**Hand-over after visit: automatic power factor correction panel**

The customer fits out machining plants. Their motors draw reactive power and the utility charges for it. He wants a floor-standing panel that offsets it automatically, with a manual mode for commissioning. He expects to take 120 a year.

**Duty**
- At least 180 kvar at 415 V, three-phase, 50 Hz, running continuously.
- Switched in increments of 8 kvar or less.
- Surge at switching: at most 15 times the rated peak of the part switched. His last bank tripped nearby drives.
- Fault level at the board: 20 kA.
- Indoors, air up to 40 °C, IP42.

**Place**
- At most 1600 wide, 750 deep and 1800 mm high, everything included.
- Back to a wall, both ends free. The gangway in front is 600 mm; doors must open at least 90° within it.
- The site hoist lifts 300 kg.

**Safety**
- The whole panel is isolated from outside, with one hand and at most 150 N.
- It can be locked off with the site's padlocks (6 mm shackle). The door to the isolator stays shut while it is on.

**Must fit**
- Supply cable from a floor trench, through an M63 gland, with M10 lugs.
- The plant's existing 5 A current signal.
- Site spares: NH2 fuses, 22 mm door lamps, and instruments for a 138 mm square cutout.

**Supply**
- He has been stranded by discontinued units. We must be able to supply wearing parts of whatever switches and controls the kvar for fifteen years.
- Works cost below 4,000 euros.

We are switchboard builders. At this volume we can't pay for dedicated tools for anything longer than 300 mm, and two electricians do all the wiring.

---

## What 180 kvar asks of the copper

I choose 200 kvar, made of standard capacitor sizes. The current is 200,000 / (√3 × 415) = 278 A. A sound capacitor may draw 1.43 times its rating, so the whole bank can draw 398 A; that sets 400 A fuses.

Steps of 5, 10, 10 and seven of 25 kvar reach every multiple of 5 up to 200. A 25 kvar step draws 35 A and gets a 63 A breaker.

## Choices that fix the layout

| Question | Chosen | Rejected, and why |
|---|---|---|
| Steps | Ten, unequal | Equal 8 kvar steps: 23 are needed for 180 kvar, and at 72 mm each they fill 1656 mm |
| Capacitors | Two staggered rows | One row: cans of 65, 2 × 85 and 7 × 116 mm with 20 mm gaps take 1227 mm; with a 480 mm incomer compartment, 1707 mm |
| Capacitor access | Two 440 mm doors | One 883 mm door: overruns the 600 mm gangway |
| Isolator | Switch-fuse | Switch without fuses: 20 kA can peak near 40 kA, and pushes the bars 1.8 times as hard as the 30 kA I expect fuses to pass |
| Step switching | Own contactor with charging resistors | Bought contactor: its maker decides how long parts last |
| Cabinet | Powder-coated mild steel, 2 mm | Stainless: costs more, with no need in a dry hall. 3 mm: 5.2 m² of outer sheet gains 41 kg and uses up the hoist's limit |

The incomer stands at lower left with the controls above it. The capacitor bay is on the right: busbars at the top, then breakers, contactors and cans. All work inside is done from the front. The four feet stand near the free ends, where the rear anchors can be reached.

## Bars that need no bends

All phase bars are 30 × 10 mm copper. At 398 A the plain section carries 398 / 300 = 1.33 A/mm². Three risers of different heights feed three busbars through straight links. Each link passes 30 mm above the end of the next, shorter riser, so sawing, drilling and tapping are enough.

Busbars stand at 60 mm centres, 30 mm apart edge to edge. At 30 kA peak the force is about 2.6 N/mm. Over the 360 mm between supports it gives 2.6 × 360² / 8 = 42,000 N mm, and 28 MPa in the bar on edge. The laminate supports have teeth between the phases; their caps clamp the bars alone.

All three phases cross each steel wall through one window. Separate holes would ring each phase with steel and heat it.

## Closing a capacitor without a surge

An empty capacitor is nearly a short circuit, and its charged neighbours feed it. Each contactor therefore closes in two stages over 7 mm. Early contacts touch at 3.5 mm and charge the can through two 0.39 Ω resistors per phase. Main contacts touch at 5.5 mm. At 6 mm the early slider lands and its magnet is torn off the carrier, so the main contacts alone carry and break the current.

The surge is 339 V / 0.78 Ω = 435 A, nine times the 49 A peak of a 25 kvar step. The 10 and 5 kvar steps use the same resistors, so theirs is 22 and 44 times their own peak. That misses the limit of 15. One contactor can still serve all steps, but before release the small ones need larger resistors, at least 0.58 Ω for 10 kvar and 1.15 Ω for 5 kvar, and a few turns in their leads to curb the second surge, when the main contacts short the resistors. Larger resistors raise that second surge, so resistors and turns have to be worked out together; the model has neither yet. If the second surge tests above 15 times on the 25 kvar steps, those need smaller resistors; their first surge leaves room.

The coil's pull at low voltage is estimated at 9 N against 6 N of spring when open, and 84 N against 56 N at tear-off. The first margin is only 3 N.

The controller is ours too: two boards in a 137 mm case behind a 144 mm bezel, which suits the site's cutout. Its ten relays close the contactors. Its display and components are bought and may be discontinued, so with each panel we buy a second set and keep it for fifteen years. A selector on the door hands control to its keys.

## Heat with a wall behind

I estimate 400 W of losses. Without a fan, about 4.1 m² of free surface at 5.5 W/m²K leaves the inside 18 K warmer: 58 °C, above the 55 °C I allow the capacitors. A fan high on the right end draws air through two low door filters. At 120 m³/h the bay's air warms by 400 / 40 = 10 K. The incomer compartment gets no fan air, and the whole bank's 398 A would leave its 400 A fuses no margin. The controller therefore holds the bank to 180 kvar, in manual mode too. That is 250 A by rating, and 398 × 180 / 200 = 358 A at most. Before release the compartment's temperature must still be worked out and checked against the deratings of the fuses and of the 400 A switch that holds them.

## A handle that guards its own door

The lever turns the switch through a square shaft with a 32 mm cross pin. A plate on the door has a 23 mm hole with a 40 × 10 mm slot. The pin passes the slot only at OFF; turned, it holds the door shut. Also only at OFF, a steel slide can be drawn down 12 mm to bare a 7 mm padlock eye. It then blocks both the hub and the pin.

At 25 N m, an estimate for the switch, a hand 200 mm out pushes 125 N.

## Doors and sealing

Concealed lift-off hinges keep the pins inside the door trays, and a slotted stay stops each door at 105°. The frame's lips squeeze 8 mm foam to 5.5 mm. The right bay door traps the left one through a meeting strip, so two locks serve both. Either bay door's switch drops every step.

## How the pieces are made at 120 a year

| Pieces | Material | Process, and what it asks |
|---|---|---|
| Base | S235 channel | Sawn, drilled, welded; mitred corners |
| Shell, doors | DC01, 2 and 1.5 mm | Laser, brake, weld, powder; relieved corners, no press tools |
| Mounting plates, shelf | Galvanised sheet | Laser, with bends on the shelf; no painting |
| Phase bars | Copper ETP | Sawn, drilled, tapped, tinned; straight |
| Bar supports, barriers | GPO-3 laminate | Milled or routed; plain notches |
| Clear shrouds | Polycarbonate, 2 mm | Routed, hot bent |
| Lever, pulls, vents, controller case | Filled nylon, ABS, PC-ABS | Injection moulded; all under 300 mm, with draft |
| Handle escutcheon | PA12 | Nylon powder printed; one a panel, with pockets and tracks in both faces |
| Contactor mouldings | PBT, nylon, PC | Injection moulded; 1,200 sets a year |
| Arc chute | BMC | Compression moulded; bears the arc |
| Contact tips | AgSnO2 | Pressed and sintered; plain blocks |
| Magnet cores | Electrical steel | Stamped, stacked, ground |

Bought to common standards: switch-fuse, NH2 fuses, breakers, capacitors, fan, lamps, terminals, rails and glands.

## Keeping two electricians busy

1. Weld and coat the base, shell and doors; bolt the shell to the base.
2. Build the incomer and busbar plates on the bench, while the shell is free for other work.
3. Fit the incomer plate, risers and links, then the busbar plate; tighten the laps.
4. Clip on breakers and finished contactors, and wire them. Add the control plate and fan.
5. Slide in the empty shelf, set the cans on it one by one, wire them and fit the shrouds.
6. Equip the doors, hang and bond them, then test.

## Check against the brief

| Target | Verdict |
|---|---|
| 180 kvar, increments up to 8 | Met: 180 kvar, in 5s, from 200 kvar of capacitors |
| Surge up to 15 times | Missed on the three small steps, at 22 and 44 times; nine times on the 25 kvar steps as the early contacts close; the second surge, as the main contacts close, is not worked out for any step; to be tested |
| 20 kA fault | Busbars at 28 MPa if the fuses hold 30 kA peak; not worked out for the tails ahead of the fuses, which can see 40 kA, and must be before release; to be tested |
| 40 °C air, continuous duty | Missed as yet: 50 °C in the capacitor bay by calculation, but the incomer compartment's temperature is not worked out, nor what its fuses and switch may carry there against 358 A; to be tested |
| IP42 | To be tested |
| Manual mode | Met: door selector and keys |
| 1600 × 750 × 1800 mm | Met: 1412 × 640 × 1590, over grille, feet and roof bolts |
| 300 kg | Met on an estimated 260 kg; weigh the first |
| Doors 90° within 600 mm | Met for each door: 105°, reaching about 465 mm; but the left bay door can't stand at 90° together with the control or incomer door |
| Isolated with one hand, 150 N | All but the incoming tails; 125 N estimated, to be tested |
| Padlock and door interlock | Met: 7 mm eye; pin holds the door when on |
| Cable, signal and site spares | Met: M63 hole, M10 studs, 5 A input, NH2, 22 mm lamps, 138 mm cutout |
| Fifteen years of parts | Met for the contactors, which we make, and for the controller by the second set of its bought display and components that we keep for each panel |
| 4,000 euros | Not costed, so not shown: parts and hours must be added up before release; mild steel, straight bars and three can sizes serve it |
| 120 a year, two electricians, no tool over 300 mm | No such tool is needed; wiring time to be tested on the first panels |

Weak spots that remain:
- The handle's stop pin bears on nylon: 25 N m at 29 mm is 862 N on 6 × 6 mm, or 24 MPa. Forcing the lever could damage the track. This stays open: before release the track needs steel ends, or proof that it withstands a forced lever.
- The incoming tails stay live at OFF, behind their shroud. I accept this only with a lockable isolator for the feeder at the plant's board, locked off before that shroud is opened; at each plant the buyer must confirm that there is one before the panel is connected.
- The left bay door can't be opened alone, and opening either one stops correction.
- The contactor's magnet is only calculated, and needs testing before its moulds are cut.

design.py (build123d, millimetres) builds the pieces and their assembly, and ends with product, the parts list, where each made piece names the folder of its shop programs. Its other words: bodies: what moves as one, the first standing still; joins: how the copies of a body hold; joints: a tree, each at 0 in the pose drawn; stops: copies that meet at the end of a range; loops: pins that close a linkage; followers: pushed along until they touch; springs: their two ends; order: each copy with the way it comes from, and how far; show: about six seconds of the product at work; stands: false if it is held, hung or bolted down; mounted: what a wall, door or bench holds; yearly: how many are made in a year; spec: the ratings, loads, sizes and flows of such a product; drives: what moves each axis; tools: tool points with their payload; harnesses: wires and cables with their ends, holds and runs, cut to length. Part 1 of 6:

FILE: design.py
"""Automatic power factor correction panel: 180 kvar, from 200 kvar of capacitors in ten steps, 415 V, 50 Hz."""
import math

from build123d import *


# ---------------------------------------------------------------- base and shell
WIDTH, SHELL_H = 1400, 1500
DEPTH = 450
SHEET, THIN = 2, 1.5  # shell and plates; doors
BEND = 2 * SHEET  # outside radius of the shell's folds
WELD_GAP = 0.2
FOOT_W, FOOT_REACH, FOOT_T, FOOT_INSET = 88, 95, 5, 84
ANCHOR_D, ANCHOR_REACH = 14, 73
GUSSET_L, GUSSET_H = 88, 70
CHANNEL_H, CHANNEL_W, CHANNEL_T = 75, 40, 5
SHELL_Z = FOOT_T + CHANNEL_H
TOP = SHELL_Z + SHELL_H
FLOOR_Z = SHELL_Z + SHEET
BASE_BOLT_XS, BASE_BOLT_INSET = (150, WIDTH / 2, WIDTH - 150), 24
REAR_RETURN, LIP = 25, 13
BACK_Y = DEPTH - 2 * SHEET
BACK_INSET = 6
PARTITION_X, FLANGE = 478, 22
ANGLE_T, LIFT_LEGS, LIFT_L, LIFT_HOLE, LIFT_Y = 5, (60, 60), 80, 30, 80  # four points for M12 eye bolts
LIFT_SPOTS = [(x, y) for x in (SHEET + LIFT_HOLE, WIDTH - SHEET - LIFT_HOLE) for y in (LIFT_Y, DEPTH - LIFT_Y)]

# ---------------------------------------------------------------- doors
DOOR_Y, DOOR_DEPTH, DOOR_MARGIN = -20, 17, 25
DOOR_IN = DOOR_Y + THIN
DOOR_Z, DOOR_TOP = SHELL_Z + DOOR_MARGIN, TOP - DOOR_MARGIN
SMALL_X, SMALL_W, INCOMER_H, CONTROL_H = 31, 430, 650, 762
TALL_X, TALL_W, TALL_H, MEETING_GAP = 494, 440, DOOR_TOP - DOOR_Z, 3
DOORS = {  # left edge, lower edge, width, height, hinge side (1: right)
    "control": (SMALL_X, DOOR_TOP - CONTROL_H, SMALL_W, CONTROL_H, 1),
    "incomer": (SMALL_X, DOOR_Z, SMALL_W, INCOMER_H, 1),
    "left": (TALL_X, DOOR_Z, TALL_W, TALL_H, -1),
    "right": (TALL_X + TALL_W + MEETING_GAP, DOOR_Z, TALL_W, TALL_H, 1)}
LAP, HINGE_LAP = 16, 34  # how far a door reaches past its opening
RAIL_W, LEFT_STILE = DOOR_MARGIN + LAP, SMALL_X + LAP
RIGHT_STILE = WIDTH - DOORS["right"][0] - TALL_W + HINGE_LAP
MULLION = (SMALL_X + SMALL_W - HINGE_LAP, TALL_X + HINGE_LAP)
TRANSOM = (DOOR_Z + INCOMER_H - LAP, DOOR_TOP - CONTROL_H + LAP)
DIVIDER_Z = sum(TRANSOM) / 2 + 10  # its upper face
GASKET_W, GASKET_T = 12, 8  # the lip squeezes it to 5.5
MEETING_PLAY, MEETING_SEAL, SEAL_WIPE = 3, (20, 12, 16), 1  # the meeting strip ends short of the frame's lips; a foam block wipes on each
STIFFENER_W, STIFFENER_H, STIFFENER_L, STIFFENER_INSET = 30, 14, 1320, 90
HINGE_INSET, HINGE_END, DOOR_SWING = 7, 110, 105  # concealed lift-off hinges
LEAF_T, PIN_D, PIN_L, PIN_SPIGOT, COLLAR_H, KNUCKLE_L = 5, 6, 22, 5, 2, 30
HINGE_Y, KNUCKLE_D, KNUCKLE_EDGE, COLLAR_D = DOOR_Y + HINGE_INSET, 2 * (HINGE_INSET - THIN), 0.4, 9
LEAF_TAB, TAB_W = 14.5, 8  # from the pin to the tab that roots the leaf in the frame
STAY_PIVOT, STAY_GUIDE, STAY_REACH, STAY_DROP = 90, 155, 25, 23  # pins from the hinge and from their sheets; below the door's top
STAY_W, STAY_LEGS, STAY_BRACKET_L, SHOULDER_D, SHOULDER_L = 20, (40, 25), 50, 8, 2.5


def from_hinge_edge(name, inset):
    x, _, w, _, side = DOORS[name]
    return x + w / 2 + side * (w / 2 - inset)


HINGES = [(name, from_hinge_edge(name, HINGE_INSET), z + h / 2 + k * (h / 2 - HINGE_END))
          for name, (_, z, _, h, _) in DOORS.items() for k in ((-1, 0, 1) if h == TALL_H else (-1, 1))]


def stay_line(angle):
    """From a stay's pivot on the door, open by angle, to its guide on the frame: x away from the hinge, y inward."""
    pivot = Vector(STAY_PIVOT, DOOR_IN + STAY_REACH - HINGE_Y).rotate(Axis.Z, -angle)
    return Vector(STAY_GUIDE, SHEET + STAY_REACH - HINGE_Y) - pivot


# ---------------------------------------------------------------- door furniture
DRAFT, SHUT_OFF, WALL, ROOT_R = 1, 5, 2.5, 0.8  # mouldings
LOCK_HEAD, LOCK_THREAD, LOCK_FLATS, LOCK_BORE, LOCK_SQUARE = 31, 22, 20, 12, 8
LOCK_GRIP = SHEET - DOOR_Y  # from the door's face to the back of the frame
LOCK_HEAD_H, LOCK_WELL, KEY_SLOT, KEY_SLOT_DEPTH, KEY_SLOT_ANGLE = 5, 16, 2, 3, 45
LOCK_PITCH, LOCK_NUT_H, LOCK_RELIEF = 1.5, 8, (19.7, (-3.7, -1.2))  # the relief's root and ends
LOCK_SEAT, LOCK_LEAD, LOCK_STOP_H, LOCK_STOP_R = -4, 0.9, 2.5, 5
LOCK_END, LOCK_TAP, LOCK_SQUARE_R = 0.2 - LOCK_GRIP - LOCK_STOP_H, 9, 1.5
LOCK_RING_Z, LOCK_RING_GROOVE = -12, (9.5, 2)  # root and width
CAM_L, CAM_W, CAM_T, RAMP_L, RAMP_ANGLE = 48, 16, 4, 14, 12
SMALL_LOCK_X, SMALL_LOCK_END, TALL_LOCK_X, TALL_LOCK_END = 74, 50, 984, 45
LOCKS = [  # door, x, z, the way its cam points when locked, the turn that frees it
    ("control", SMALL_LOCK_X, DOOR_TOP - SMALL_LOCK_END, 180, 90),
    ("control", SMALL_LOCK_X, DOOR_TOP - CONTROL_H + SMALL_LOCK_END, 180, -90),
    ("incomer", SMALL_LOCK_X, DOOR_Z + INCOMER_H - SMALL_LOCK_END, 180, 90),
    ("incomer", SMALL_LOCK_X, DOOR_Z + SMALL_LOCK_END, 180, -90),
    ("right", TALL_LOCK_X, DOOR_TOP - TALL_LOCK_END, 90, -90),
    ("right", TALL_LOCK_X, DOOR_Z + TALL_LOCK_END, 270, 90)]
MEETING_X = TALL_X + TALL_W + MEETING_GAP / 2
PULL_L, PULL_W, PULL_H, PULL_PITCH, PULL_SEAT, PULL_OFFSET = 146, 28, 38, 122, 4.5, 57
PULL_FOOT_H, BOW_L, BOW_W, BOW_R, BOW_LEAN, GRIP_T, GRIP_EDGE = 9, 112, 25, 22, 15, 11, 1
BOW_WALL = 3
PULLS = {"left": (MEETING_X - PULL_OFFSET, 795), "right": (MEETING_X + PULL_OFFSET, 835)}
VENT, VENT_T, VENT_Z, SLOTS, SLOT_PITCH = 204, 12, 390, 15, 12
SLAT_LAND, SLAT_DEPTH, SLAT_RISE = 3, 7, 6.5
SLAT_YS = [VENT / 2 - 6 - k * SLOT_PITCH for k in range(SLOTS)]  # the drip edge above each slot
VENT_CUT, VENT_SCREWS, VENT_FLANGE, VENT_DEPTH, VENT_TRAY = 177, (190, 177), WALL, 18, (174, 180)
HOOK_XS, HOOK_W, HOOK_T, HOOK_PLAY, HOOK_BARB, HOOK_RAMP, HOOK_REACH = (-66, 66), 14, 1.5, 0.2, 0.8, 0.6, 6.5  # the grille's snap hooks
MAT, MAT_R, MAT_T = 172, 3, 10
MAT_SEAT, VENT_RIB_PITCH, GUARD_PITCH = SHEET - MAT_T, 44, 9.5
FAN_Y, FAN_Z = 147, 1397
FAN_D, FAN_BORE, FAN_T, FAN_CIRCLE = 172, 150, 51, 162
PANEL_X = SMALL_X + SMALL_W / 2
DEVICE_D, DEVICE_HOLE, LAMP_D, LAMP_L = 22, 22.5, 29, 48
LAMP_PITCH, LAMP_ROW, PHASE_LAMP_Z = 72, 75, 1480
PHASE_LAMPS = [(PANEL_X + k * LAMP_PITCH, PHASE_LAMP_Z) for k in (-1, 0, 1)]
STEP_LAMPS = [(PANEL_X + k * LAMP_PITCH, PHASE_LAMP_Z - row * LAMP_ROW) for row in (1, 2) for k in range(-2, 3)]
SELECTOR, SELECTOR_THROW = (386, 1163), 90
LABEL_T, LEGEND_RISE, DANGER_Z = 1, 30, 337

# ---------------------------------------------------------------- controller
CONTROLLER_Z, BEZEL, BEZEL_T, FASCIA = 1161, 144, 7, 122
METER_CUT, CASE, CASE_WALL, SPIGOT_WALL, CASE_SPLIT, CASE_STEP, CASE_DEPTH, CASE_HUMP = 138, 137, 2, 1.6, 10, 38, 58, 90
WINDOW_W, WINDOW_H, WINDOW_Y = 82, 25, 35
KEY_D, ENTER_D, ENTER_KEY = 11, 18, (17, -40)
AMBER_KEYS, WHITE_KEYS = [(11, -4), (6.5, -17)], [(30, -4), (25.5, -17)]
STATUS_LIGHTS = [(-31, 2 - 10 * k) for k in range(4)]
BOARD, BOARD_R, BOARD_T, BOARD_HOLES, BOARD_GAP, DISPLAY_BOARD_Z = 128, 2, 1.6, 116, 15, -12
RELAY_BOARD_Z = DISPLAY_BOARD_Z - BOARD_T - BOARD_GAP
PIN_PITCH, STACK_WAYS, STACK_X, SOCKET_H, DISPLAY_PINS_X = 2.54, 10, 50, 8.5, -54.5  # two-row pin headers
FASCIA_Z = BEZEL_T - 1
HEADER_Y, CLAMP_X = 54, 58  # plug rows and clamp screws on the back
CLAMP_W, CLAMP_TRAVEL, CLAMP_PILOT, BEZEL_GASKET_T, BEZEL_SEAL = 30, 3, 12, 1.5, 1  # the screws squeeze the gasket to the last of these

# ---------------------------------------------------------------- incomer and its handle
SWITCH_X, SWITCH_Z, SWITCH_THROW = 133, 609, 90
ESCUTCHEON, ESCUTCHEON_T, HUB_D, HUB_TOP = 90, 18, 68, 33
DIAL_PEG, DIAL_PEG_D = (34, -34), 4
LEVER_NOSE, LEVER_L, LEVER_W, LEVER_TOP, LEVER_SCREWS = 39, 227, 26, 53, 50
LEVER_SEAT, LEVER_WALL, LEVER_HEEL = LEVER_TOP - 4, 3, ESCUTCHEON_T + 3
LEVER_SOLE = [(-LEVER_NOSE, HUB_TOP), (HUB_D / 2 + 0.5, HUB_TOP), (HUB_D / 2 + 1.5, LEVER_HEEL), (62, LEVER_HEEL), (76, HUB_TOP), (LEVER_L, HUB_TOP)]
SPIGOT_D, HANDLE_SCREWS, STOP_R, STOP_PIN, CIRCLIP_Z, HUB_RING_Z = 45, 70, 29, 6, 7, 13
SHAFT, SHAFT_TIP, SHAFT_GRIP, CROSS_PIN_D, CROSS_PIN_L, CROSS_PIN_Z = 12, 25, 40, 6, 32, 8
SHAFT_POINT, SHAFT_CONE, HUB_FUNNEL = 6, 8, 3  # the shaft's point finds the hub before the cross pin enters
HUB_END, HUB_SHOULDER, HUB_BORE, HUB_FLOOR, HUB_TAP, STOP_DEPTH = 3.7, ESCUTCHEON_T + 0.1, 18, SHAFT_TIP + 3, 10.5, 9
HUB_SLOT, HUB_SLOT_FLOOR, HUB_LEAD = (CROSS_PIN_L + 5, CROSS_PIN_D + 1), CROSS_PIN_Z + 5, 1
HUB_GROOVES = {"circlip": (42.5, 1.85, CIRCLIP_Z + 1.75 / 2), "O-ring": (41, 3.2, HUB_RING_Z)}  # root, width, middle
KEYHOLE_D, KEYHOLE_SLOT = 23, (CROSS_PIN_L + 8, CROSS_PIN_D + 4)
# Only at OFF can the steel slide behind the escutcheon be drawn down to bare its padlock eye. It then holds the hub by its dog,
# and stands behind the shaft's cross pin: the lever can't be turned, nor the door opened.
HASP_W, HASP_YS, HASP_T, HASP_PLAY, HASP_PULL, DOG_W, DOG_END = 56, (-26, 42), 3, 0.3, 12, 8, 0.5
FIN_YS, FIN_H, FIN_FOOT, HASP_HOLE, HASP_EYE = (-51, -29), 16, 18, 7, (-37, 10)  # the eye's y and z
HASP_SPRING = {"wire": 0.5, "outer": 4, "active_coils": 26, "free_length": 40, "fitted_length": 35}
HASP_SPRING_X, HASP_EAR = -37, (20, 26)
POLE_PITCH, POLE_X, SWITCH_H, SWITCH_BODY, MECHANISM_H, TERMINAL_REACH = 70, 280, 180, 105, 150, 110
POLE_XS = [POLE_X + k * POLE_PITCH for k in (-1, 0, 1)]
SWITCH_FEET = [(x, SWITCH_Z + dz) for x in (90, 395) for dz in (-60, 60)]
SWITCH_FOOT_T, ROTOR_D, ROTOR_H, BLADE_Z = 3, 30, 22, SWITCH_BODY + 14

# ---------------------------------------------------------------- mounting plates
BRACKET_H = 24
PLATE_Y = BACK_Y - BRACKET_H - SHEET
CONTROL_Y, ANGLE_W = 300, 75  # the control plate stands forward and screens the risers
LEFT_MID, BAY_MID = (SHEET + PARTITION_X) / 2, 936
PLATES = {  # middle x, middle z, width, height
    "main": (BAY_MID, 1060, 790, 880), "incomer": (LEFT_MID, 480, 370, 500),
    "riser": (POLE_X - 15, 1050, 274, 440), "control": (LEFT_MID, 1174, 370, 720)}
PLATE_EDGE = 15
PLATE_BOLTS = {name: [(x + i * (w / 2 - PLATE_EDGE), z + j * (h / 2 - PLATE_EDGE)) for i in (-1, 1) for j in ((-1, -0.1, 1) if name == "main" else (-1, 1))]
               for name, (x, z, w, h) in PLATES.items() if name != "control"}
BRACKETS = [spot for spots in PLATE_BOLTS.values() for spot in spots]
ANGLE_HOLE, ANGLE_PITCH = 63, 330
CONTROL_SCREWS = [(x, PLATES["control"][1] + k * ANGLE_PITCH) for x in (SHEET + ANGLE_HOLE, PARTITION_X - ANGLE_HOLE) for k in (-1, 0, 1)]

# ---------------------------------------------------------------- bars
BAR_W, BAR_T, BAR_HOLE, BAR_END, BAR_RISE, SLEEVE = 30, 10, 11, 15, 35, 0.5  # DIN 43673 ends
BAR_Y = PLATE_Y - BAR_RISE  # rear face of tails, risers and busbars
BUS_PITCH, BUS_Z, BUS_X, BUS_L = 60, 1350, 547, 784  # BUS_X: the lap bolt
BUS_ZS = [BUS_Z + k * BUS_PITCH for k in (1, 0, -1)]
RISER_Z, TAIL_SPAN, LUG_PITCH = SWITCH_Z + TERMINAL_REACH, 130, 30
CABLE_Z = SWITCH_Z - TERMINAL_REACH - TAIL_SPAN
BARE_END, SLEEVE_GRIP = 25, 0.06  # from a lap bolt to the sleeve, which is shrunk tight
TAP_FUSE, TAP_FUSE_X, TAP_FUSE_MOUTH, LINK_BARE = (27, 40), 35, 20, 52  # the control feed's fuses sit on the links, beside the laps
SUPPORT_W, SUPPORT_EAR, CAP_T, CAP_PAD = 20, 40, 25, 10
RISER_SUPPORT_ZS, TAIL_SUPPORT_Z, CT_Z = (880, 1220), 434, 1265
NEUTRAL_X, NEUTRAL_T, NEUTRAL_POSTS, NEUTRAL_TAP = 120, 5, (40, 85), 115  # heights above the cable stud
BARRIER_T, BARRIER_CLEAR, BARRIER_RIM = 3, 22, 16
SHROUD_RISE, SHROUD_T, SHROUD_HOLE, SHROUD_DEPTH = 90, 2, 8, 84
BUS_SHROUD, TAIL_SHROUD = (488, 1165, 836, 330), (57, 240, 363, 277)  # left edge, lower edge, width, height
TAP_NOTCH, CABLE_NOTCH, NEUTRAL_NOTCH, NEUTRAL_WIRE_Z = (10, 36), (30, 68), (10, 50), 460  # notches: width and depth
SHROUD_WING = (49, 113)  # left of the main plate the returns run on toward the back sheet: width and depth
BUS_SPACERS = [(BAY_MID + dx, z) for dx in (-288, 288) for z in (1215, 1470)]
TAIL_SPACERS = [(x, z) for x in (72, 405) for z in (340, 490)]
EARTH_STUD_XS, EARTH_STUD_Z, EARTH_LABEL_XS, EARTH_LABEL_Z = (283, WIDTH - 283), 58, (313, WIDTH - 313), 45
EARTH_BOSS, EARTH_BOSS_YS, EARTH_STUD_L, EARTH_RELIEF = 24, (-1.5, 11), 20, (7.7, 2.5)  # the stud's collar, welded through the web
EARTH_Y, EARTH_Z, EARTH_T, EARTH_L = 65, 106, 5, 900  # EARTH_Y: the front face of the bar, which lies behind the sill
STRAP_W, STRAP_END, STRAP_DROP = 25, 13, 32
CLEAT_XS, EARTH_CABLE_X = (400, WIDTH - 400), 340
GLAND_X, GLAND_Y, GLAND_PLATE, GLAND_T, GLAND_SEAL, GLAND_RIM = 250, 300, (300, 200), 3, 2, 24
GLAND_SCREWS = [(i * (GLAND_PLATE[0] - GLAND_RIM) / 2, j * (GLAND_PLATE[1] - GLAND_RIM) / 2) for i in (-1, 0, 1) for j in (-1, 1)]
GLANDS = {63: (30, 20), 20: (-90, -40)}  # thread: place on the plate

# ---------------------------------------------------------------- steps
STEP_KVAR, STEP_PITCH = [5, 10, 10] + [25] * 7, 72
STEP_XS = [BAY_MID + (k - 4.5) * STEP_PITCH for k in range(10)]
BUS_SUPPORT_XS = [BAY_MID + k * 5 * STEP_PITCH for k in (-1, 0, 1)]
BREAKER_Z, CONTACTOR_Z, BAY_DUCT_Z = 1100, 790, 985
DIN_W, DIN_H, DIN_PITCH, DIN_RECESS, DIN_HEEL = 35, 7.5, 25, 35.3, 5  # IEC 60715 rail and foot
BAY_RAIL_L, BAY_RAIL_SCREWS, SHORT_RAIL_L, SHORT_RAIL_SCREWS = 775, (-350, -125, 125, 350), 275, (-125, 125)
MODULE, BREAKER_H, BREAKER_MOUTH, TOGGLE_Z, TOGGLE_THROW = 17.8, 90, 22, 64, 70
CANS = {5: (65, 165), 10: (85, 210), 25: (116, 280)}  # kvar: diameter, height
CAN_ROWS, CAN_BLOCK, CAN_PITCH = (330, 195), 35, 15
CAN_SPOTS = [(x, CAN_ROWS[k % 2]) for k, x in enumerate(STEP_XS)]
SHELF_Z, SHELF_Y, SHELF_L, SHELF_W, SHELF_FLANGE = 230, sum(CAN_ROWS) / 2, 800, 310, 30
SHELF_BOLTS, BEARER_L = (776, 260), 290
MOUTH = 4  # depth of a wire entry, down to its clamp
LACING_Z, LACING_L, LACING_W, LACING_T, LACING_RISE, LACING_HOLE = 655, 700, 20, 6, 70, 7.5
LACING_XS = [k * 4 * STEP_PITCH for k in (-1, 0, 1)]
INTERLOCK_XS, INTERLOCK_Z, INTERLOCK_BUSH, INTERLOCK_BODY, PLUNGER_D, PLUNGER_PULL = (880, 1080), 1518, 12, 36, 7, 12  # one for each bay door
STEP_BREAKERS = {5: 16, 10: 25, 25: 63}  # kvar: amps. At 50 C each still holds the 1.43 times its current that a sound can may draw
THERMOSTAT_X, THERMOSTAT_MOUTH = 1307, 14

# ---------------------------------------------------------------- contactor: x along its rail, y up, z out of the rail
# A pot magnet couples the early slider to the carrier. The early contacts make first, through the resistors, then the main ones.
# The slider lands on the chute, is torn off and springs back: so the main contacts alone carry the current and break it.
# Warm and at 85 % of 240 V the magnet pulls 9 N at the open gap against 6 N of spring, 27 N against 18 as the early contacts touch,
# 63 N against 42 as the main ones touch, and 84 N against 56 as it tears the slider off.
# The open armature's middle leg stands 4 deep in the bobbin, which guides it all the way and carries its weight at 0.5 N of friction.
CHAMBER_PITCH, MAGNET_BOX, DECK_L = 18, 60, 116
CHAMBER_XS, CONTACTOR_W = [k * CHAMBER_PITCH for k in (-1, 0, 1)], 3 * CHAMBER_PITCH + WALL
EARS, EAR_D = [(34, 14), (-34, -14)], 8.5  # two screws draw the five mouldings together
DOWEL_D, DOWEL_GRIP, DOWEL_REACH = 5.5, 0.05, 3  # hollow dowels round the screws locate them
CATCH_W, CATCH_REACH, CATCH_GAP, CATCH_SPAN, CATCH_T = 14, 1.3, 1.2, 48, 1.6
TONGUE_W, TONGUE_REACH, TONGUE_ZS, END_CLAMP_W = 11, 70, (-4, -1.8), 9.5  # the catch's release
STROKE, EARLY_STROKE, MAIN_GAP, EARLY_GAP = 7, 6, 5.5, 3.5  # each pole breaks twice
CORE_LEG, CORE_WINDOW, CORE_YOKE, CORE_STACK, CORE_H, ARMATURE_H, RELEASE_GAP = 16, 9, 8, 24, 20, 32, 0.2
LEG_LEAD, BOBBIN_LEAD = 0.4, 0.8  # lead-ins on the armature's middle leg and in the bobbin's mouth
CORE_L, SHADED, RING_T = CORE_LEG + 2 * (CORE_WINDOW + CORE_YOKE), 4.5, 1.5
PAD_T, PAD_SEAT, BOBBIN_H, BOBBIN_T, BOBBIN_WALL, COIL_BUILD, COIL_LEAD = 3, 2, 21, 2, 1.5, 6, 1
CROWN = 0.3  # the bobbin's cheeks and tube fall away by this much from where its two slides meet
COIL_TURNS, COIL_WIRE, COIL_AMPS = 2100, 0.2, 0.13
CARRIER_T, CROSSBAR_END, CROSSBAR_H, POST_W, AUX_ARM_W, GUIDE_PLAY, ARMATURE_PIN, PIN_GRIP = 4, 25.4, 5, 13.4, 8, 0.3, (2, 30), 0.05
BRIDGE_L, BRIDGE_W, BRIDGE_T, PEG_D, TIP_W, TIP_T, TIP_Y = 35, 9, 2, 3, 6, 1.25, 13
FIXED_W, FIXED_FLANK, FIXED_T, POLE_SCREW_Y, POLE_WASHER = 14, 6, 4, 42, 11
RIB_Y, RIB_L, RIB_LAP, RIB_HEAD, RIB_STOCK, FIXED_NOTCH = 34, 6, 1.8, 1.5, 3.6, 3  # the rib that is staked over a fixed contact and into its notch
PILOT_L, PILOT_W, PILOT_T, PILOT_DROP, PILOT_SOLE, PILOT_PEG = 33, 4.8, 1, 4.5, 4, 2  # the auxiliary contact's bridge
EARLY_BRIDGE_L, EARLY_T, EARLY_SPAN, EARLY_HOLD_Y = 27, 1.2, (9.5, 22.5), 17.5
POT_D, POT_H, POT_PROUD, SLIDER_W, SLIDER_FLOOR, SLIDER_PLAY = 10, 4.5, 1.5, 46, 9, 0.5
KEEPER_T, KEEPER_NECK, KEEPER_FOOT = 2, (2.4, 2.5), (3.8, 1.5)  # the head's thickness; diameter and length
SPADE_W, SPADE_T, SPADE_SPAN, SPADE_X, STAKE_Y, COIL_LEAD_Y = 4.8, 0.8, (13, 42), 21.5, 19.5, 23.5
SPADE_STAKE = (2, 3.4, 0.8)  # shank, head and its height
RESISTOR_WIRE, RESISTOR_R, RESISTOR_TURNS, RESISTOR_PITCH, RESISTOR_X, RESISTOR_Y, RESISTOR_TAIL = 0.8, 4, 5.25, 1.2, 4.5, 32, 9  # 0.39 ohm
LUG_NOTCH, LUG_SLIT, HOOD_SEAT, HOOD_DRAFT = (10, 11), 3, 1.5, 0.5  # the hood's end walls pass a lug's barrel and palm, and no finger
RETURN_SPRING = {"wire": 1.6, "outer": 33, "active_coils": 3, "free_length": 26, "fitted_length": 20}
CONTACT_SPRING = {"wire": 0.6, "outer": 5, "active_coils": 6, "free_length": 13, "fitted_length": 11}
PILOT_SPRING = {"wire": 0.4, "outer": 4, "active_coils": 10, "free_length": 16, "fitted_length": 10.5}
SLIDER_SPRING = {"wire": 0.7, "outer": 16, "active_coils": 3, "free_length": 19, "fitted_length": 12}
CORE_Z = WALL + PAD_SEAT
RIM_Z = CORE_Z + CORE_YOKE + BOBBIN_H
SKIRT_Z, ARMATURE_Z = RIM_Z + BOBBIN_T, CORE_Z + CORE_H + STROKE + ARMATURE_H
DECK_Z = ARMATURE_Z + CROSSBAR_H + WALL
BRIDGE_Z, AUX_SEAT = DECK_Z + FIXED_T + 2 * TIP_T + MAIN_GAP, SKIRT_Z + SPADE_T + MAIN_GAP + PILOT_DROP
SPRING_SEAT = BRIDGE_Z + BRIDGE_T + CONTACT_SPRING["fitted_length"]
CHUTE_Z = SPRING_SEAT + 0.5
HOOD_Z = CHUTE_Z + WALL
SLIDER_Z = HOOD_Z + SLIDER_SPRING["fitted_length"]
POT_Z, EARLY_SEAT = SLIDER_Z - POT_PROUD, SLIDER_Z + SLIDER_FLOOR
POST_TOP, EARLY_Z = POT_Z - KEEPER_T, EARLY_SEAT - EARLY_GAP - EARLY_T
SLIDER_TOP = EARLY_SEAT + EARLY_T + PILOT_SPRING["fitted_length"] + WALL
HOOD_TOP = SLIDER_TOP + SLIDER_PLAY + WALL
RESISTOR_RISE = EARLY_Z + EARLY_T + RESISTOR_WIRE / 2 - RESISTOR_R - DECK_Z

# ---------------------------------------------------------------- current transformer 400/5 A, z along its bar
CT_CORE, CT_BUILD, CT_WIRE, CT_TURNS = (44, 62, 18), 2, 1.4, 80  # the core's bore, outside and height
CT_D, CT_H, CT_PLAY, CT_HEAD, CT_LUG, CT_LUG_T = 72, 30, 2, 50, 14, 10
CT_TERMINAL_XS, CT_TERMINAL_AF, CT_TERMINAL_L, CT_TAP, CT_CUP = (-9, 9), 8, 15, 7, 3
CT_TERMINAL_Y = -CT_HEAD - 1

# ---------------------------------------------------------------- control gear and wire ways
CONTROL_RAIL_X, STRIP_Z, CONTROL_BREAKER, BREAKER_RAIL_L = 205, 1080, (115, 1370), 75
HATCH, HATCH_SIZE, HATCH_RIM = (290, 1345), (220, 210), 16  # opens the control plate before the riser laps, tap fuses and transformer
STRIP_WAYS, STRIP_PITCH, STRIP_H, STRIP_MOUTH = 12, 5.2, 44, 16
STRIP_XS = [CONTROL_RAIL_X + 10 + k * 72 for k in (-1, 0, 1)]
TEST_X, TEST_WAYS, TEST_PITCH, TEST_H = 89, 4, 8.2, 66
COIL_FUSE_X, COIL_FUSE_W, COIL_FUSE_H = 327, 8.2, 58
DUCT_W, DUCT_H, DUCT_WALL, DUCT_SLOT, DUCT_PITCH = 60, 25, 1.5, 10, 18
DUCT_RISE = 40  # the steps' power wires pass behind the duct, and leave its lid free
BAY_DUCT_L, BAY_DUCT_SCREWS = 770, (-360, 0, 360)
GROMMET_HOLE, LOOM_GROMMET, SENSE_GROMMET, FEED_GROMMET, CT_GROMMET = 32, (270, 930), (60, 260), (CONTROL_BREAKER[0], 1490), (102, 1185)
TIE_BASE, TIE_H = 20, 6  # adhesive cable tie mounts
TRUNK_X, LOOM_X, COMMONS_X = PANEL_X + 1.5 * LAMP_PITCH, 385, 555  # upright looms: on the door, the control plate and the main plate
BOND_ZS = {"control": 870, "incomer": 300, "left": 580, "right": 580}  # door earth studs
FAN_BOND, CT_BOND, SIDE_LOOM_Y = (245, 1150), (210, 1110), 290  # earth studs of the fan and of the transformers; the loom up the right side
BOND_INSET, BOND_Y, BOND_RISE, STUD_FLANGE = 57, 60, 120, 1

# ---------------------------------------------------------------- standard parts
HEX = {4: (7, 2.8, 3.2), 5: (8, 3.5, 4.7), 6: (10, 4, 5.2), 8: (13, 5.3, 6.8), 10: (16, 6.4, 8.4), 12: (18, 7.5, 10.8)}  # flats, head, nut
WASHER = {4: (4.3, 9, 1), 5: (5.3, 10, 1), 6: (6.4, 12, 1.6), 8: (8.4, 18, 2), 10: (10.5, 20, 2), 12: (13, 24, 2.5)}
WASHER_T = {d: sizes[2] for d, sizes in WASHER.items()}
CONICAL_D = 23  # conical spring washer M10
PAN = {3: (5.6, 2.4), 3.5: (6.7, 2.9), 4: (8, 3.1), 4.2: (8, 3.5), 5: (9.5, 3.7), 6: (12, 4.6)}
CLEAR = {3: 3.4, 3.5: 4, 4: 4.5, 4.2: 4.8, 5: 5.5, 6: 6.6, 8: 9, 10: 11, 12: 13}
PITCH = {5: 0.8, 6: 1, 8: 1.25, 10: 1.5, 12: 1.75}
CLINCH_HOLE = 8.7

UP = (Align.CENTER, Align.CENTER, Align.MIN)
CUT = Mode.SUBTRACT


# ================================================================ features
def block(xs, ys, zs, mode=Mode.ADD, at=((0, 0),)):
    """A box between two x, two y and two z, at each place."""
    with Locations(*[(x + min(xs), y + min(ys), min(zs)) for x, y in at]):
        Box(abs(xs[1] - xs[0]), abs(ys[1] - ys[0]), abs(zs[1] - zs[0]), align=Align.MIN, mode=mode)


def about(size, middle=0):
    return middle - size / 2, middle + size / 2


def boss(d, zs, at=((0, 0),), mode=Mode.ADD):
    with Locations(*[(x, y, min(zs)) for x, y in at]):
        Cylinder(d / 2, abs(zs[1] - zs[0]), align=UP, mode=mode)


def drill(d, zs, at=((0, 0),)):
    boss(d, zs, at, CUT)


def cross_drill(d, length, at, along="y", mode=CUT):
    """Holes along x or y, each about its middle."""
    with Locations(*at):
        Cylinder(d / 2, length, rotation=(90, 0, 0) if along == "y" else (0, 90, 0), mode=mode)


def pad(w, h, r, zs, mode=Mode.ADD, at=((0, 0),)):
    """A rectangle with round corners, extruded between two z."""
    with BuildSketch(Plane.XY.offset(min(zs))) as outline:
        with Locations(*at):
            RectangleRounded(w, h, r)
    extrude(outline.sketch, abs(zs[1] - zs[0]), mode=mode)


def pointing(zs, at):
    return Locations(*[Location((x, y, zs[0]), (180 * (zs[1] < zs[0]), 0, 0)) for x, y in at])


def drafted_pad(w, h, r, zs, mode=Mode.ADD, at=((0, 0),), angle=DRAFT):
    """A pad of that size at the first z, narrowing toward the second."""
    with BuildSketch(mode=Mode.PRIVATE) as outline:
        RectangleRounded(w, h, r) if r else Rectangle(w, h)
    body = extrude(outline.sketch, abs(zs[1] - zs[0]), taper=angle, mode=Mode.PRIVATE)
    with pointing(zs, at):
        add(body, mode=mode)


def drafted_boss(d, zs, at=((0, 0),), mode=Mode.ADD):
    """A boss of that diameter at the second z, widening toward the first."""
    height = abs(zs[1] - zs[0])
    with pointing(zs, at):
        Cone(d / 2 + height * math.tan(math.radians(DRAFT)), d / 2, height, align=UP, mode=mode)


def groove(root, zs, outside):
    revolve(profile(Plane.XZ, [(root / 2, zs[0]), (outside / 2, zs[0]), (outside / 2, zs[1]), (root / 2, zs[1])]), mode=CUT)


def rims(part, *places):
    """The round edges about the z axis with these diameters and heights."""
    return [e for e in part.edges().filter_by(GeomType.CIRCLE) for d, z in places if abs(2 * e.radius - d) + (e.arc_center - Vector(0, 0, z)).length < 1e-3]


def roots(part, *heights):
    """The edges where walls, ribs and bosses rise from the floors at these heights."""
    floors = [(face, set(face.edges())) for z in heights for face in part.faces().filter_by(Plane.XY).filter_by_position(Axis.Z, *about(0.01, z))]
    return [edge for floor, rim in floors for wall in part.faces() if (wall.center() - floor.center()).dot(floor.normal_at()) > 0.01
            for edge in wall.edges() if edge in rim]


def edges_between(part, zs):
    return part.edges().filter_by_position(Axis.Z, min(zs), max(zs))


def hexagon(flats, zs, mode=Mode.ADD):
    with BuildSketch(Plane.XY.offset(min(zs))) as outline:
        RegularPolygon(flats / 2, 6, major_radius=False)
    extrude(outline.sketch, abs(zs[1] - zs[0]), mode=mode)


def profile(plane, points, r=0):
    """A closed outline on a plane, its corners rounded by r."""
    area = sum(a[0] * b[1] - b[0] * a[1] for a, b in zip(points, points[1:] + points[:1]))
    with BuildSketch(plane) as outline:
        Polygon(*(points if area > 0 else points[::-1]), align=None)
        if r:
            fillet(outline.vertices(), r)
    return outline.sketch


def folded(plane, points, t):
    """The section of a sheet with square folds along this middle line; the inside radius is t."""
    line = [Vector(p) for p in points]
    sides = [Vector(a.Y - b.Y, b.X - a.X).normalized() * (t / 2) for a, b in zip(line, line[1:])]
    shifts = [sides[0], *(a + b for a, b in zip(sides, sides[1:])), sides[-1]]
    with BuildSketch(plane) as section:
        Polygon(*[p - s for p, s in zip(line, shifts)], *[p + s for p, s in zip(line, shifts)][::-1], align=None)
        for corner, a, b in zip(line[1:], sides, sides[1:]):
            inward = (a + b) * math.copysign(1, a.cross(b).Z)
            fillet(section.vertices().sort_by_distance(corner + inward)[0], t)
            fillet(section.vertices().sort_by_distance(corner - inward)[0], 2 * t)
    return section.sketch


def channel(plane, span, height, t):
    """A folded U between two outside faces, its web on 0 and its legs reaching to height."""
    a, b, web = span[0] + t / 2, span[1] - t / 2, math.copysign(t / 2, height)
    return folded(plane, [(a, height), (a, web), (b, web), (b, height)], t)


def corners(w, h=None, middle=(0, 0)):
    return [(middle[0] + i * w / 2, middle[1] + j * (h or w) / 2) for i in (-1, 1) for j in (-1, 1)]


def measured_from(origin, spots):
    return [(x - origin[0], y - origin[1]) for x, y in spots]


# ================================================================ base
def base_channel(length):
    """Channel along x, web on y = 0, both ends mitred."""
    with BuildPart() as p:
        block((0, length), (0, CHANNEL_W), (0, CHANNEL_H))
        block((0, length), (CHANNEL_T, CHANNEL_W), (CHANNEL_T, CHANNEL_H - CHANNEL_T), CUT)
        extrude(profile(Plane.XY, [(0, 0), (length, 0), (length - CHANNEL_W, CHANNEL_W), (CHANNEL_W, CHANNEL_W)]), CHANNEL_H, mode=Mode.INTERSECT)
    return p.part


def make_base_end():
    return base_channel(DEPTH)


def make_base_rear():
    with BuildPart() as p:
        add(base_channel(WIDTH))
        drill(CLEAR[10] + 1, (CHANNEL_H - CHANNEL_T, CHANNEL_H), [(x, BASE_BOLT_INSET) for x in BASE_BOLT_XS])
    return p.part


def make_base_front():
    with BuildPart() as p:
        add(make_base_rear())
        cross_drill(EARTH_BOSS, CHANNEL_T, [(x, CHANNEL_T / 2, EARTH_STUD_Z - FOOT_T) for x in EARTH_STUD_XS])
    return p.part


def make_foot_plate():
    with BuildPart() as p:
        block(about(FOOT_W), (-FOOT_REACH, CHANNEL_W), (0, FOOT_T))
        fillet(p.edges().filter_by(Axis.Z), 6)
        drill(ANCHOR_D, (0, FOOT_T), [(0, -ANCHOR_REACH)])  # M12 floor anchor
    return p.part


def make_foot_gusset():
    with BuildPart() as p:
        extrude(profile(Plane.YZ, [(0, 0), (0, GUSSET_H), (-4, GUSSET_H), (-GUSSET_L, 3), (-GUSSET_L, 0)]), FOOT_T / 2, both=True)
    return p.part


# ================================================================ shell
def shell_wall(length, face_w, neighbours, lip_gap=None, short=0):
    """One of the four walls, along x with its outside on z = 0: mitred returns front and rear, and a lip for the door gaskets."""
    mid, flat, relief = SHEET / 2, face_w - BEND, BEND + WELD_GAP
    with BuildPart() as p:
        line = [(DEPTH - mid, REAR_RETURN), (DEPTH - mid, mid), (mid, mid), (mid, face_w - mid), (-LIP, face_w - mid)]
        extrude(folded(Plane.YZ.offset(short), line, SHEET), length - 2 * short)
        for end, way, other in ((0, 1, neighbours[0]), (length, -1, neighbours[1])):
            lip_end = other + WELD_GAP
            front_mitre = [(0, 0), (relief, 0), (relief, BEND), (lip_end - BEND, flat), (lip_end, flat), (lip_end, face_w), (0, face_w)]
            rear_mitre = [(0, 0), (relief, 0), (relief, BEND), (REAR_RETURN + WELD_GAP, REAR_RETURN), (0, REAR_RETURN)]
            extrude(profile(Plane.XZ.offset(-BEND), [(end + way * x, z) for x, z in front_mitre]), BEND + LIP, mode=CUT)
            extrude(profile(Plane.XZ.offset(-DEPTH), [(end + way * x, z) for x, z in rear_mitre]), BEND, mode=CUT)
        if lip_gap:
            block(lip_gap, (-LIP, SHEET), (flat, face_w), CUT)
    return p.part


def vent_opening(middle, zs, upright=1):
    """A thicker sheet is cut higher, so that the ramps of the grille's hooks bear on its rear edge too."""
    height = VENT_CUT + 2 * HOOK_RAMP * (abs(zs[1] - zs[0]) - THIN)
    pad(*(VENT_CUT, height)[::upright], 2, zs, CUT, [middle])
    drill(CLEAR[3.5], zs, corners(*VENT_SCREWS[::upright], middle))


def make_floor():
    through = (0, SHEET)
    with BuildPart() as p:
        add(shell_wall(WIDTH, RAIL_W, (LEFT_STILE, RIGHT_STILE), MULLION))
        drill(CLEAR[10] + 1, through, [(x, y) for x in BASE_BOLT_XS for y in (BASE_BOLT_INSET, DEPTH - BASE_BOLT_INSET)])
        pad(GLAND_PLATE[0] - 2 * GLAND_RIM, GLAND_PLATE[1] - 2 * GLAND_RIM, 5, through, CUT, [(GLAND_X, GLAND_Y)])
        drill(CLINCH_HOLE, through, [(GLAND_X + x, GLAND_Y + y) for x, y in GLAND_SCREWS])
        pad(STRAP_W + 2, EARTH_T + 2, 1, through, CUT, [(x, EARTH_Y + 1.5 * EARTH_T) for x in EARTH_STUD_XS])
    return p.part


def make_roof():
    with BuildPart() as p:
        add(shell_wall(WIDTH, RAIL_W, (RIGHT_STILE, LEFT_STILE), [WIDTH - x for x in MULLION]))
        drill(CLEAR[12] + 1, (0, SHEET), LIFT_SPOTS)
    return p.part


def make_left_side():
    return shell_wall(SHELL_H, LEFT_STILE, (RAIL_W, RAIL_W), [TOP - z for z in TRANSOM], SHEET)


def make_right_side():
    with BuildPart() as p:
        add(shell_wall(SHELL_H, RIGHT_STILE, (RAIL_W, RAIL_W), short=SHEET))
        vent_opening((FAN_Z - SHELL_Z, FAN_Y), (0, SHEET), upright=-1)
        for _, x, z in HINGES[-3:]:
            block(about(LEAF_T + WELD_GAP, z - SHELL_Z), (0, SHEET), about(TAB_W + WELD_GAP, WIDTH - x + LEAF_TAB), CUT)
    return p.part


def make_back_sheet():
    with BuildPart() as p:
        pad(WIDTH - 2 * BACK_INSET, SHELL_H - 2 * BACK_INSET, 3, (0, SHEET))
    return p.part


def frame_bar(width, opening):
    """A bar between two door openings, along x: its web runs on past both lips to butt on the returns."""
    with BuildPart() as p:
        extrude(channel(Plane.YZ.offset(WELD_GAP), (0, width), LIP + SHEET, SHEET), opening - 2 * WELD_GAP)
        block((-BEND, opening + BEND), (BEND, width - BEND), (0, SHEET))
    return p.part


def make_mullion():
    with BuildPart() as p:
        add(frame_bar(MULLION[1] - MULLION[0], SHELL_H - 2 * RAIL_W))
        block([TOP - RAIL_W - z for z in TRANSOM], (0, BEND), (0, LIP + SHEET), CUT)
        tabs = [(TOP - RAIL_W - z, x - DOORS[name][4] * LEAF_TAB - MULLION[0]) for name, x, z in HINGES[:-3]]
        block(about(LEAF_T + WELD_GAP), about(TAB_W + WELD_GAP), (0, SHEET), CUT, tabs)
    return p.part


def make_transom():
    return frame_bar(TRANSOM[1] - TRANSOM[0], MULLION[0] - LEFT_STILE)


def bar_window(pitch):
    """Length and width of the one window through which three bars pass a steel wall."""
    return 2 * pitch + BAR_W + 2 * BARRIER_CLEAR, BAR_T + 2 * BARRIER_CLEAR


def barrier_screws(pitch):
    return corners(*(size + BARRIER_RIM for size in bar_window(pitch)))


def make_partition():  # x is the cabinet's depth, y its height
    height, through = SHELL_H - 2 * SHEET, (0, SHEET)
    y, z = BAR_Y - 1.5 * BAR_T, BUS_Z - FLOOR_Z
    with BuildPart() as p:
        extrude(channel(Plane.XZ, (SHEET, BACK_Y), FLANGE, SHEET), -height)
        block(about(2 * BEND), about(2 * BEND), (0, FLANGE), CUT, [(u, v) for u in (SHEET, BACK_Y) for v in (0, height)])
        pad(*bar_window(BUS_PITCH)[::-1], 5, through, CUT, [(y, z)])
        drill(4, through, [(y + v, z + u) for u, v in barrier_screws(BUS_PITCH)])  # tapped M4
        drill(GROMMET_HOLE, through, measured_from((0, FLOOR_Z), [LOOM_GROMMET]))
        pad(EARTH_T + 6, BAR_W + 6, 2, through, CUT, [(EARTH_Y + EARTH_T / 2, EARTH_Z - FLOOR_Z)])
    return p.part


def make_divider():
    through, y = (-SHEET, 0), BAR_Y - BAR_T / 2
    with BuildPart() as p:
        extrude(channel(Plane.YZ.offset(SHEET + WELD_GAP), (SHEET, BACK_Y), -FLANGE, SHEET), PARTITION_X - SHEET - 2 * WELD_GAP)
        block(about(2 * BEND), about(2 * BEND), (-FLANGE, 0), CUT, [(SHEET, SHEET), (SHEET, BACK_Y)])
        pad(*bar_window(POLE_PITCH), 5, through, CUT, [(POLE_X, y)])
        drill(4, through, [(POLE_X + u, y + v) for u, v in barrier_screws(POLE_PITCH)])  # tapped M4
        drill(GROMMET_HOLE, through, [SENSE_GROMMET])
    return p.part


def angle_cleat(length, legs, hole, reach):
    """Angle along x with its heel on the axis, and a hole in its first leg."""
    with BuildPart() as p:
        block(about(length), (0, legs[0]), (0, ANGLE_T))
        block(about(length), (0, ANGLE_T), (0, legs[1]))
        drill(hole, (0, ANGLE_T), [(0, reach)])
    return p.part


def make_lifting_angle():  # leads an eye bolt's pull into the side wall
    return angle_cleat(LIFT_L, LIFT_LEGS, CLEAR[12], LIFT_HOLE)


def make_plate_bracket():
    foot, top = SHEET / 2, BRACKET_H - SHEET / 2
    with BuildPart() as p:
        extrude(folded(Plane.XZ, [(-38, foot), (-18, foot), (-18, top), (18, top), (18, foot), (38, foot)], SHEET), 22, both=True)
        drill(CLINCH_HOLE, (BRACKET_H - SHEET, BRACKET_H))
    return p.part


def make_plate_angle():
    with BuildPart() as p:
        extrude(folded(Plane.XZ, [(ANGLE_W, -SHEET / 2), (SHEET / 2, -SHEET / 2), (SHEET / 2, -FLANGE)], SHEET), PLATES["control"][3] / 2, both=True)
        drill(CLINCH_HOLE, (-SHEET, 0), [(ANGLE_HOLE, k * ANGLE_PITCH) for k in (-1, 0, 1)])
    return p.part


def make_shelf_bearer():
    height, mid = SHELF_Z - SHEET - FLOOR_Z, SHEET / 2
    with BuildPart() as p:
        extrude(folded(Plane.XZ, [(14, mid), (-19, mid), (-19, height - mid), (14, height - mid)], SHEET), BEARER_L / 2, both=True)
        drill(CLINCH_HOLE, (height - SHEET, height), [(0, y) for y in about(SHELF_BOLTS[1])])
    return p.part


def make_earth_cleat():  # left bare under the earth bar
    height = EARTH_Z - FLOOR_Z
    with BuildPart() as p:
        extrude(folded(Plane.YZ, [(30, SHEET / 2), (SHEET / 2, SHEET / 2), (SHEET / 2, height + BAR_W / 2)], SHEET), 20, both=True)
        cross_drill(CLEAR[8] + 1, SHEET, [(0, SHEET / 2, height)])
    return p.part


def gland_blank(t):
    with BuildPart() as p:
        pad(*GLAND_PLATE, 6, (0, t))
        drill(CLEAR[6], (0, t), GLAND_SCREWS)
    return p.part


def make_gland_plate():  # gland holes M63 and M20
    with BuildPart() as p:
        add(gland_blank(GLAND_T))
        for thread, spot in GLANDS.items():
            drill(thread + 0.3, (0, GLAND_T), [spot])
    return p.part


def make_gland_gasket():
    with BuildPart() as p:
        add(gland_blank(GLAND_SEAL + 1))
        pad(GLAND_PLATE[0] - 2 * GLAND_RIM, GLAND_PLATE[1] - 2 * GLAND_RIM, 5, (0, GLAND_SEAL + 1), CUT)
    return p.part


# ================================================================ doors and hinges
SKIN = (-THIN, 0)


def door_tray(name):
    """A tray with closed corners and its lock holes; the origin is the lower left corner of its face."""
    x, z, w, h, _ = DOORS[name]
    bend, legs = 2 * THIN, (-DOOR_DEPTH, -2 * THIN)
    with BuildPart() as p:
        extrude(channel(Plane.XZ.offset(-bend), (0, w), -DOOR_DEPTH, THIN), 2 * bend - h)
        extrude(channel(Plane.YZ.offset(bend), (0, h), -DOOR_DEPTH, THIN), w - 2 * bend)
        block((0, THIN), (0, h), legs, at=[(0, 0), (w - THIN, 0)])
        block((THIN + WELD_GAP, w - THIN - WELD_GAP), (0, THIN), legs, at=[(0, 0), (0, h - THIN)])
        for spot in measured_from((x, z), [lock[1:3] for lock in LOCKS if lock[0] == name]):
            with BuildSketch():
                with Locations(spot):
                    Circle(DEVICE_HOLE / 2)
                    Rectangle(LOCK_FLATS + 0.2, LOCK_FLATS + 0.2, mode=Mode.INTERSECT)
            extrude(amount=-THIN, mode=CUT)
    return p.part

def make_control_door():
    with BuildPart() as p:
        add(door_tray("control"))
        drill(DEVICE_HOLE, SKIN, measured_from(DOORS["control"], [*PHASE_LAMPS, *STEP_LAMPS, SELECTOR]))  # 22 mm holes, IEC 60947-5-1
        block(about(METER_CUT), about(METER_CUT), SKIN, CUT, measured_from(DOORS["control"], [(PANEL_X, CONTROLLER_Z)]))  # cutout 138, IEC 61554
    return p.part


def make_incomer_door():
    axis, = measured_from(DOORS["incomer"], [(SWITCH_X, SWITCH_Z)])
    with BuildPart() as p:
        add(door_tray("incomer"))
        drill(SPIGOT_D, SKIN, [axis])
        drill(CLEAR[4.2], SKIN, corners(HANDLE_SCREWS, middle=axis))
    return p.part


SEAL_PITCH = TALL_H - 2 * (LAP - SEAL_WIPE) - MEETING_SEAL[2]


def bay_door(name):
    (x, y), = measured_from(DOORS[name], [PULLS[name]])
    meeting_edge = 0 if DOORS[name][4] > 0 else TALL_W
    with BuildPart() as p:
        add(door_tray(name))
        vent_opening((TALL_W / 2, VENT_Z - DOOR_Z), SKIN)
        drill(CLEAR[5], SKIN, [(x, v) for v in about(PULL_PITCH, y)])
        seals = [(meeting_edge, v) for v in about(SEAL_PITCH, TALL_H / 2)]
        block(about(2 * THIN), about(MEETING_SEAL[2] + 6), (-DOOR_DEPTH, DOOR_Y + LIP + 1), CUT, seals)  # the frame's lips and the meeting seals pass here
    return p.part


def make_left_door():
    return bay_door("left")


def make_right_door():
    return bay_door("right")


def make_door_stiffener():
    with BuildPart() as p:
        extrude(channel(Plane.XZ, about(STIFFENER_W), STIFFENER_H, THIN), STIFFENER_L / 2, both=True)
    return p.part


def make_meeting_strip():  # on the left door's flange; the right door's gasket shuts on its lip
    leg, web, lip = -1.5 * THIN, -THIN / 2, MEETING_GAP + LAP - SHEET / 2
    with BuildPart() as p:
        extrude(folded(Plane.XY, [(leg, -LIP), (leg, web), (lip, web), (lip, -LIP)], THIN), TALL_H / 2 - LAP - MEETING_PLAY, both=True)
    return p.part


def make_meeting_seal():  # plugs an end of the meeting strip, and joins the two doors' gaskets across the frame's lip
    w, t, h = MEETING_SEAL
    with BuildPart() as p:
        pad(w, t, THIN, about(h), at=[(w / 2 - 2, -THIN - t / 2)])
    return p.part


def make_door_gasket(name):
    _, _, w, h, side = DOORS[name]
    inset, hinge_inset = (lap - (SHEET + GASKET_W) / 2 for lap in (LAP, HINGE_LAP))
    xs = (inset, w - hinge_inset) if side > 0 else (hinge_inset, w - THIN)
    with BuildPart() as p:
        block(xs, (inset, h - inset), (-GASKET_T, 0))
        block((xs[0] + GASKET_W, xs[1] - GASKET_W if side > 0 else w), (inset + GASKET_W, h - inset - GASKET_W), (-GASKET_T, 0), CUT)
    return p.part


def make_hinge_leaf():  # the door's flange swings in behind the arm
    eye, frame, swing, tab = 5, -HINGE_Y, math.radians(DOOR_SWING + 5), SHEET + LEAF_T
    arm = (HINGE_INSET - THIN) * math.sin(swing) + (DOOR_DEPTH - HINGE_INSET) * math.cos(swing)
    with BuildPart() as p:
        with BuildSketch():
            Polygon((0, -eye), (0, arm), (-13.5, arm), (-9.5, frame), (-22, frame), (-19.5, 3), (-19.5, -1), (-15.5, -eye), align=None)
            Circle(eye)
            with Locations((-LEAF_TAB, frame + tab / 2)):
                Rectangle(TAB_W, tab)
            Circle(PIN_SPIGOT / 2, mode=CUT)
        extrude(amount=LEAF_T / 2, both=True)
    return p.part


def make_hinge_doubler():  # backs the frame where the leaf's tab is plug welded
    with BuildPart() as p:
        pad(TAB_W + 2 * LEAF_T, 80, 2, (0, LEAF_T))
        block(about(TAB_W + 0.1), about(LEAF_T + 0.1), (0, LEAF_T), CUT)
    return p.part


def make_hinge_pin():
    with BuildPart() as p:
        boss(PIN_SPIGOT - 0.1, (-LEAF_T, 0))
        chamfer(p.edges().sort_by(Axis.Z)[0], 0.5)
        boss(COLLAR_D, (0, COLLAR_H))
        boss(PIN_D - 0.3, (COLLAR_H, COLLAR_H + PIN_L))
        chamfer(p.edges().sort_by(Axis.Z)[-1], 1)
    return p.part


def make_hinge_knuckle():
    with BuildPart() as p:
        boss(KNUCKLE_D, (0, KNUCKLE_L))
        drill(PIN_D, (0, KNUCKLE_L))
        chamfer(p.edges().filter_by(GeomType.CIRCLE), KNUCKLE_EDGE)
    return p.part


def make_door_stay():  # the slot's far end stops the open door
    play = 0.4
    shut, opened = (stay_line(angle).length for angle in (0, DOOR_SWING))
    with BuildPart() as p:
        with BuildSketch():
            SlotCenterPoint((opened / 2 + 2, 0), (0, 0), STAY_W)
            SlotCenterPoint(((shut + opened) / 2 - 2, 0), (opened - play / 2, 0), SHOULDER_D + play, mode=CUT)
            Circle((SHOULDER_D + play) / 2, mode=CUT)
        extrude(amount=SHEET)
    return p.part


def make_stay_bracket():  # tapped M6
    return angle_cleat(STAY_BRACKET_L, STAY_LEGS, 6, STAY_REACH)
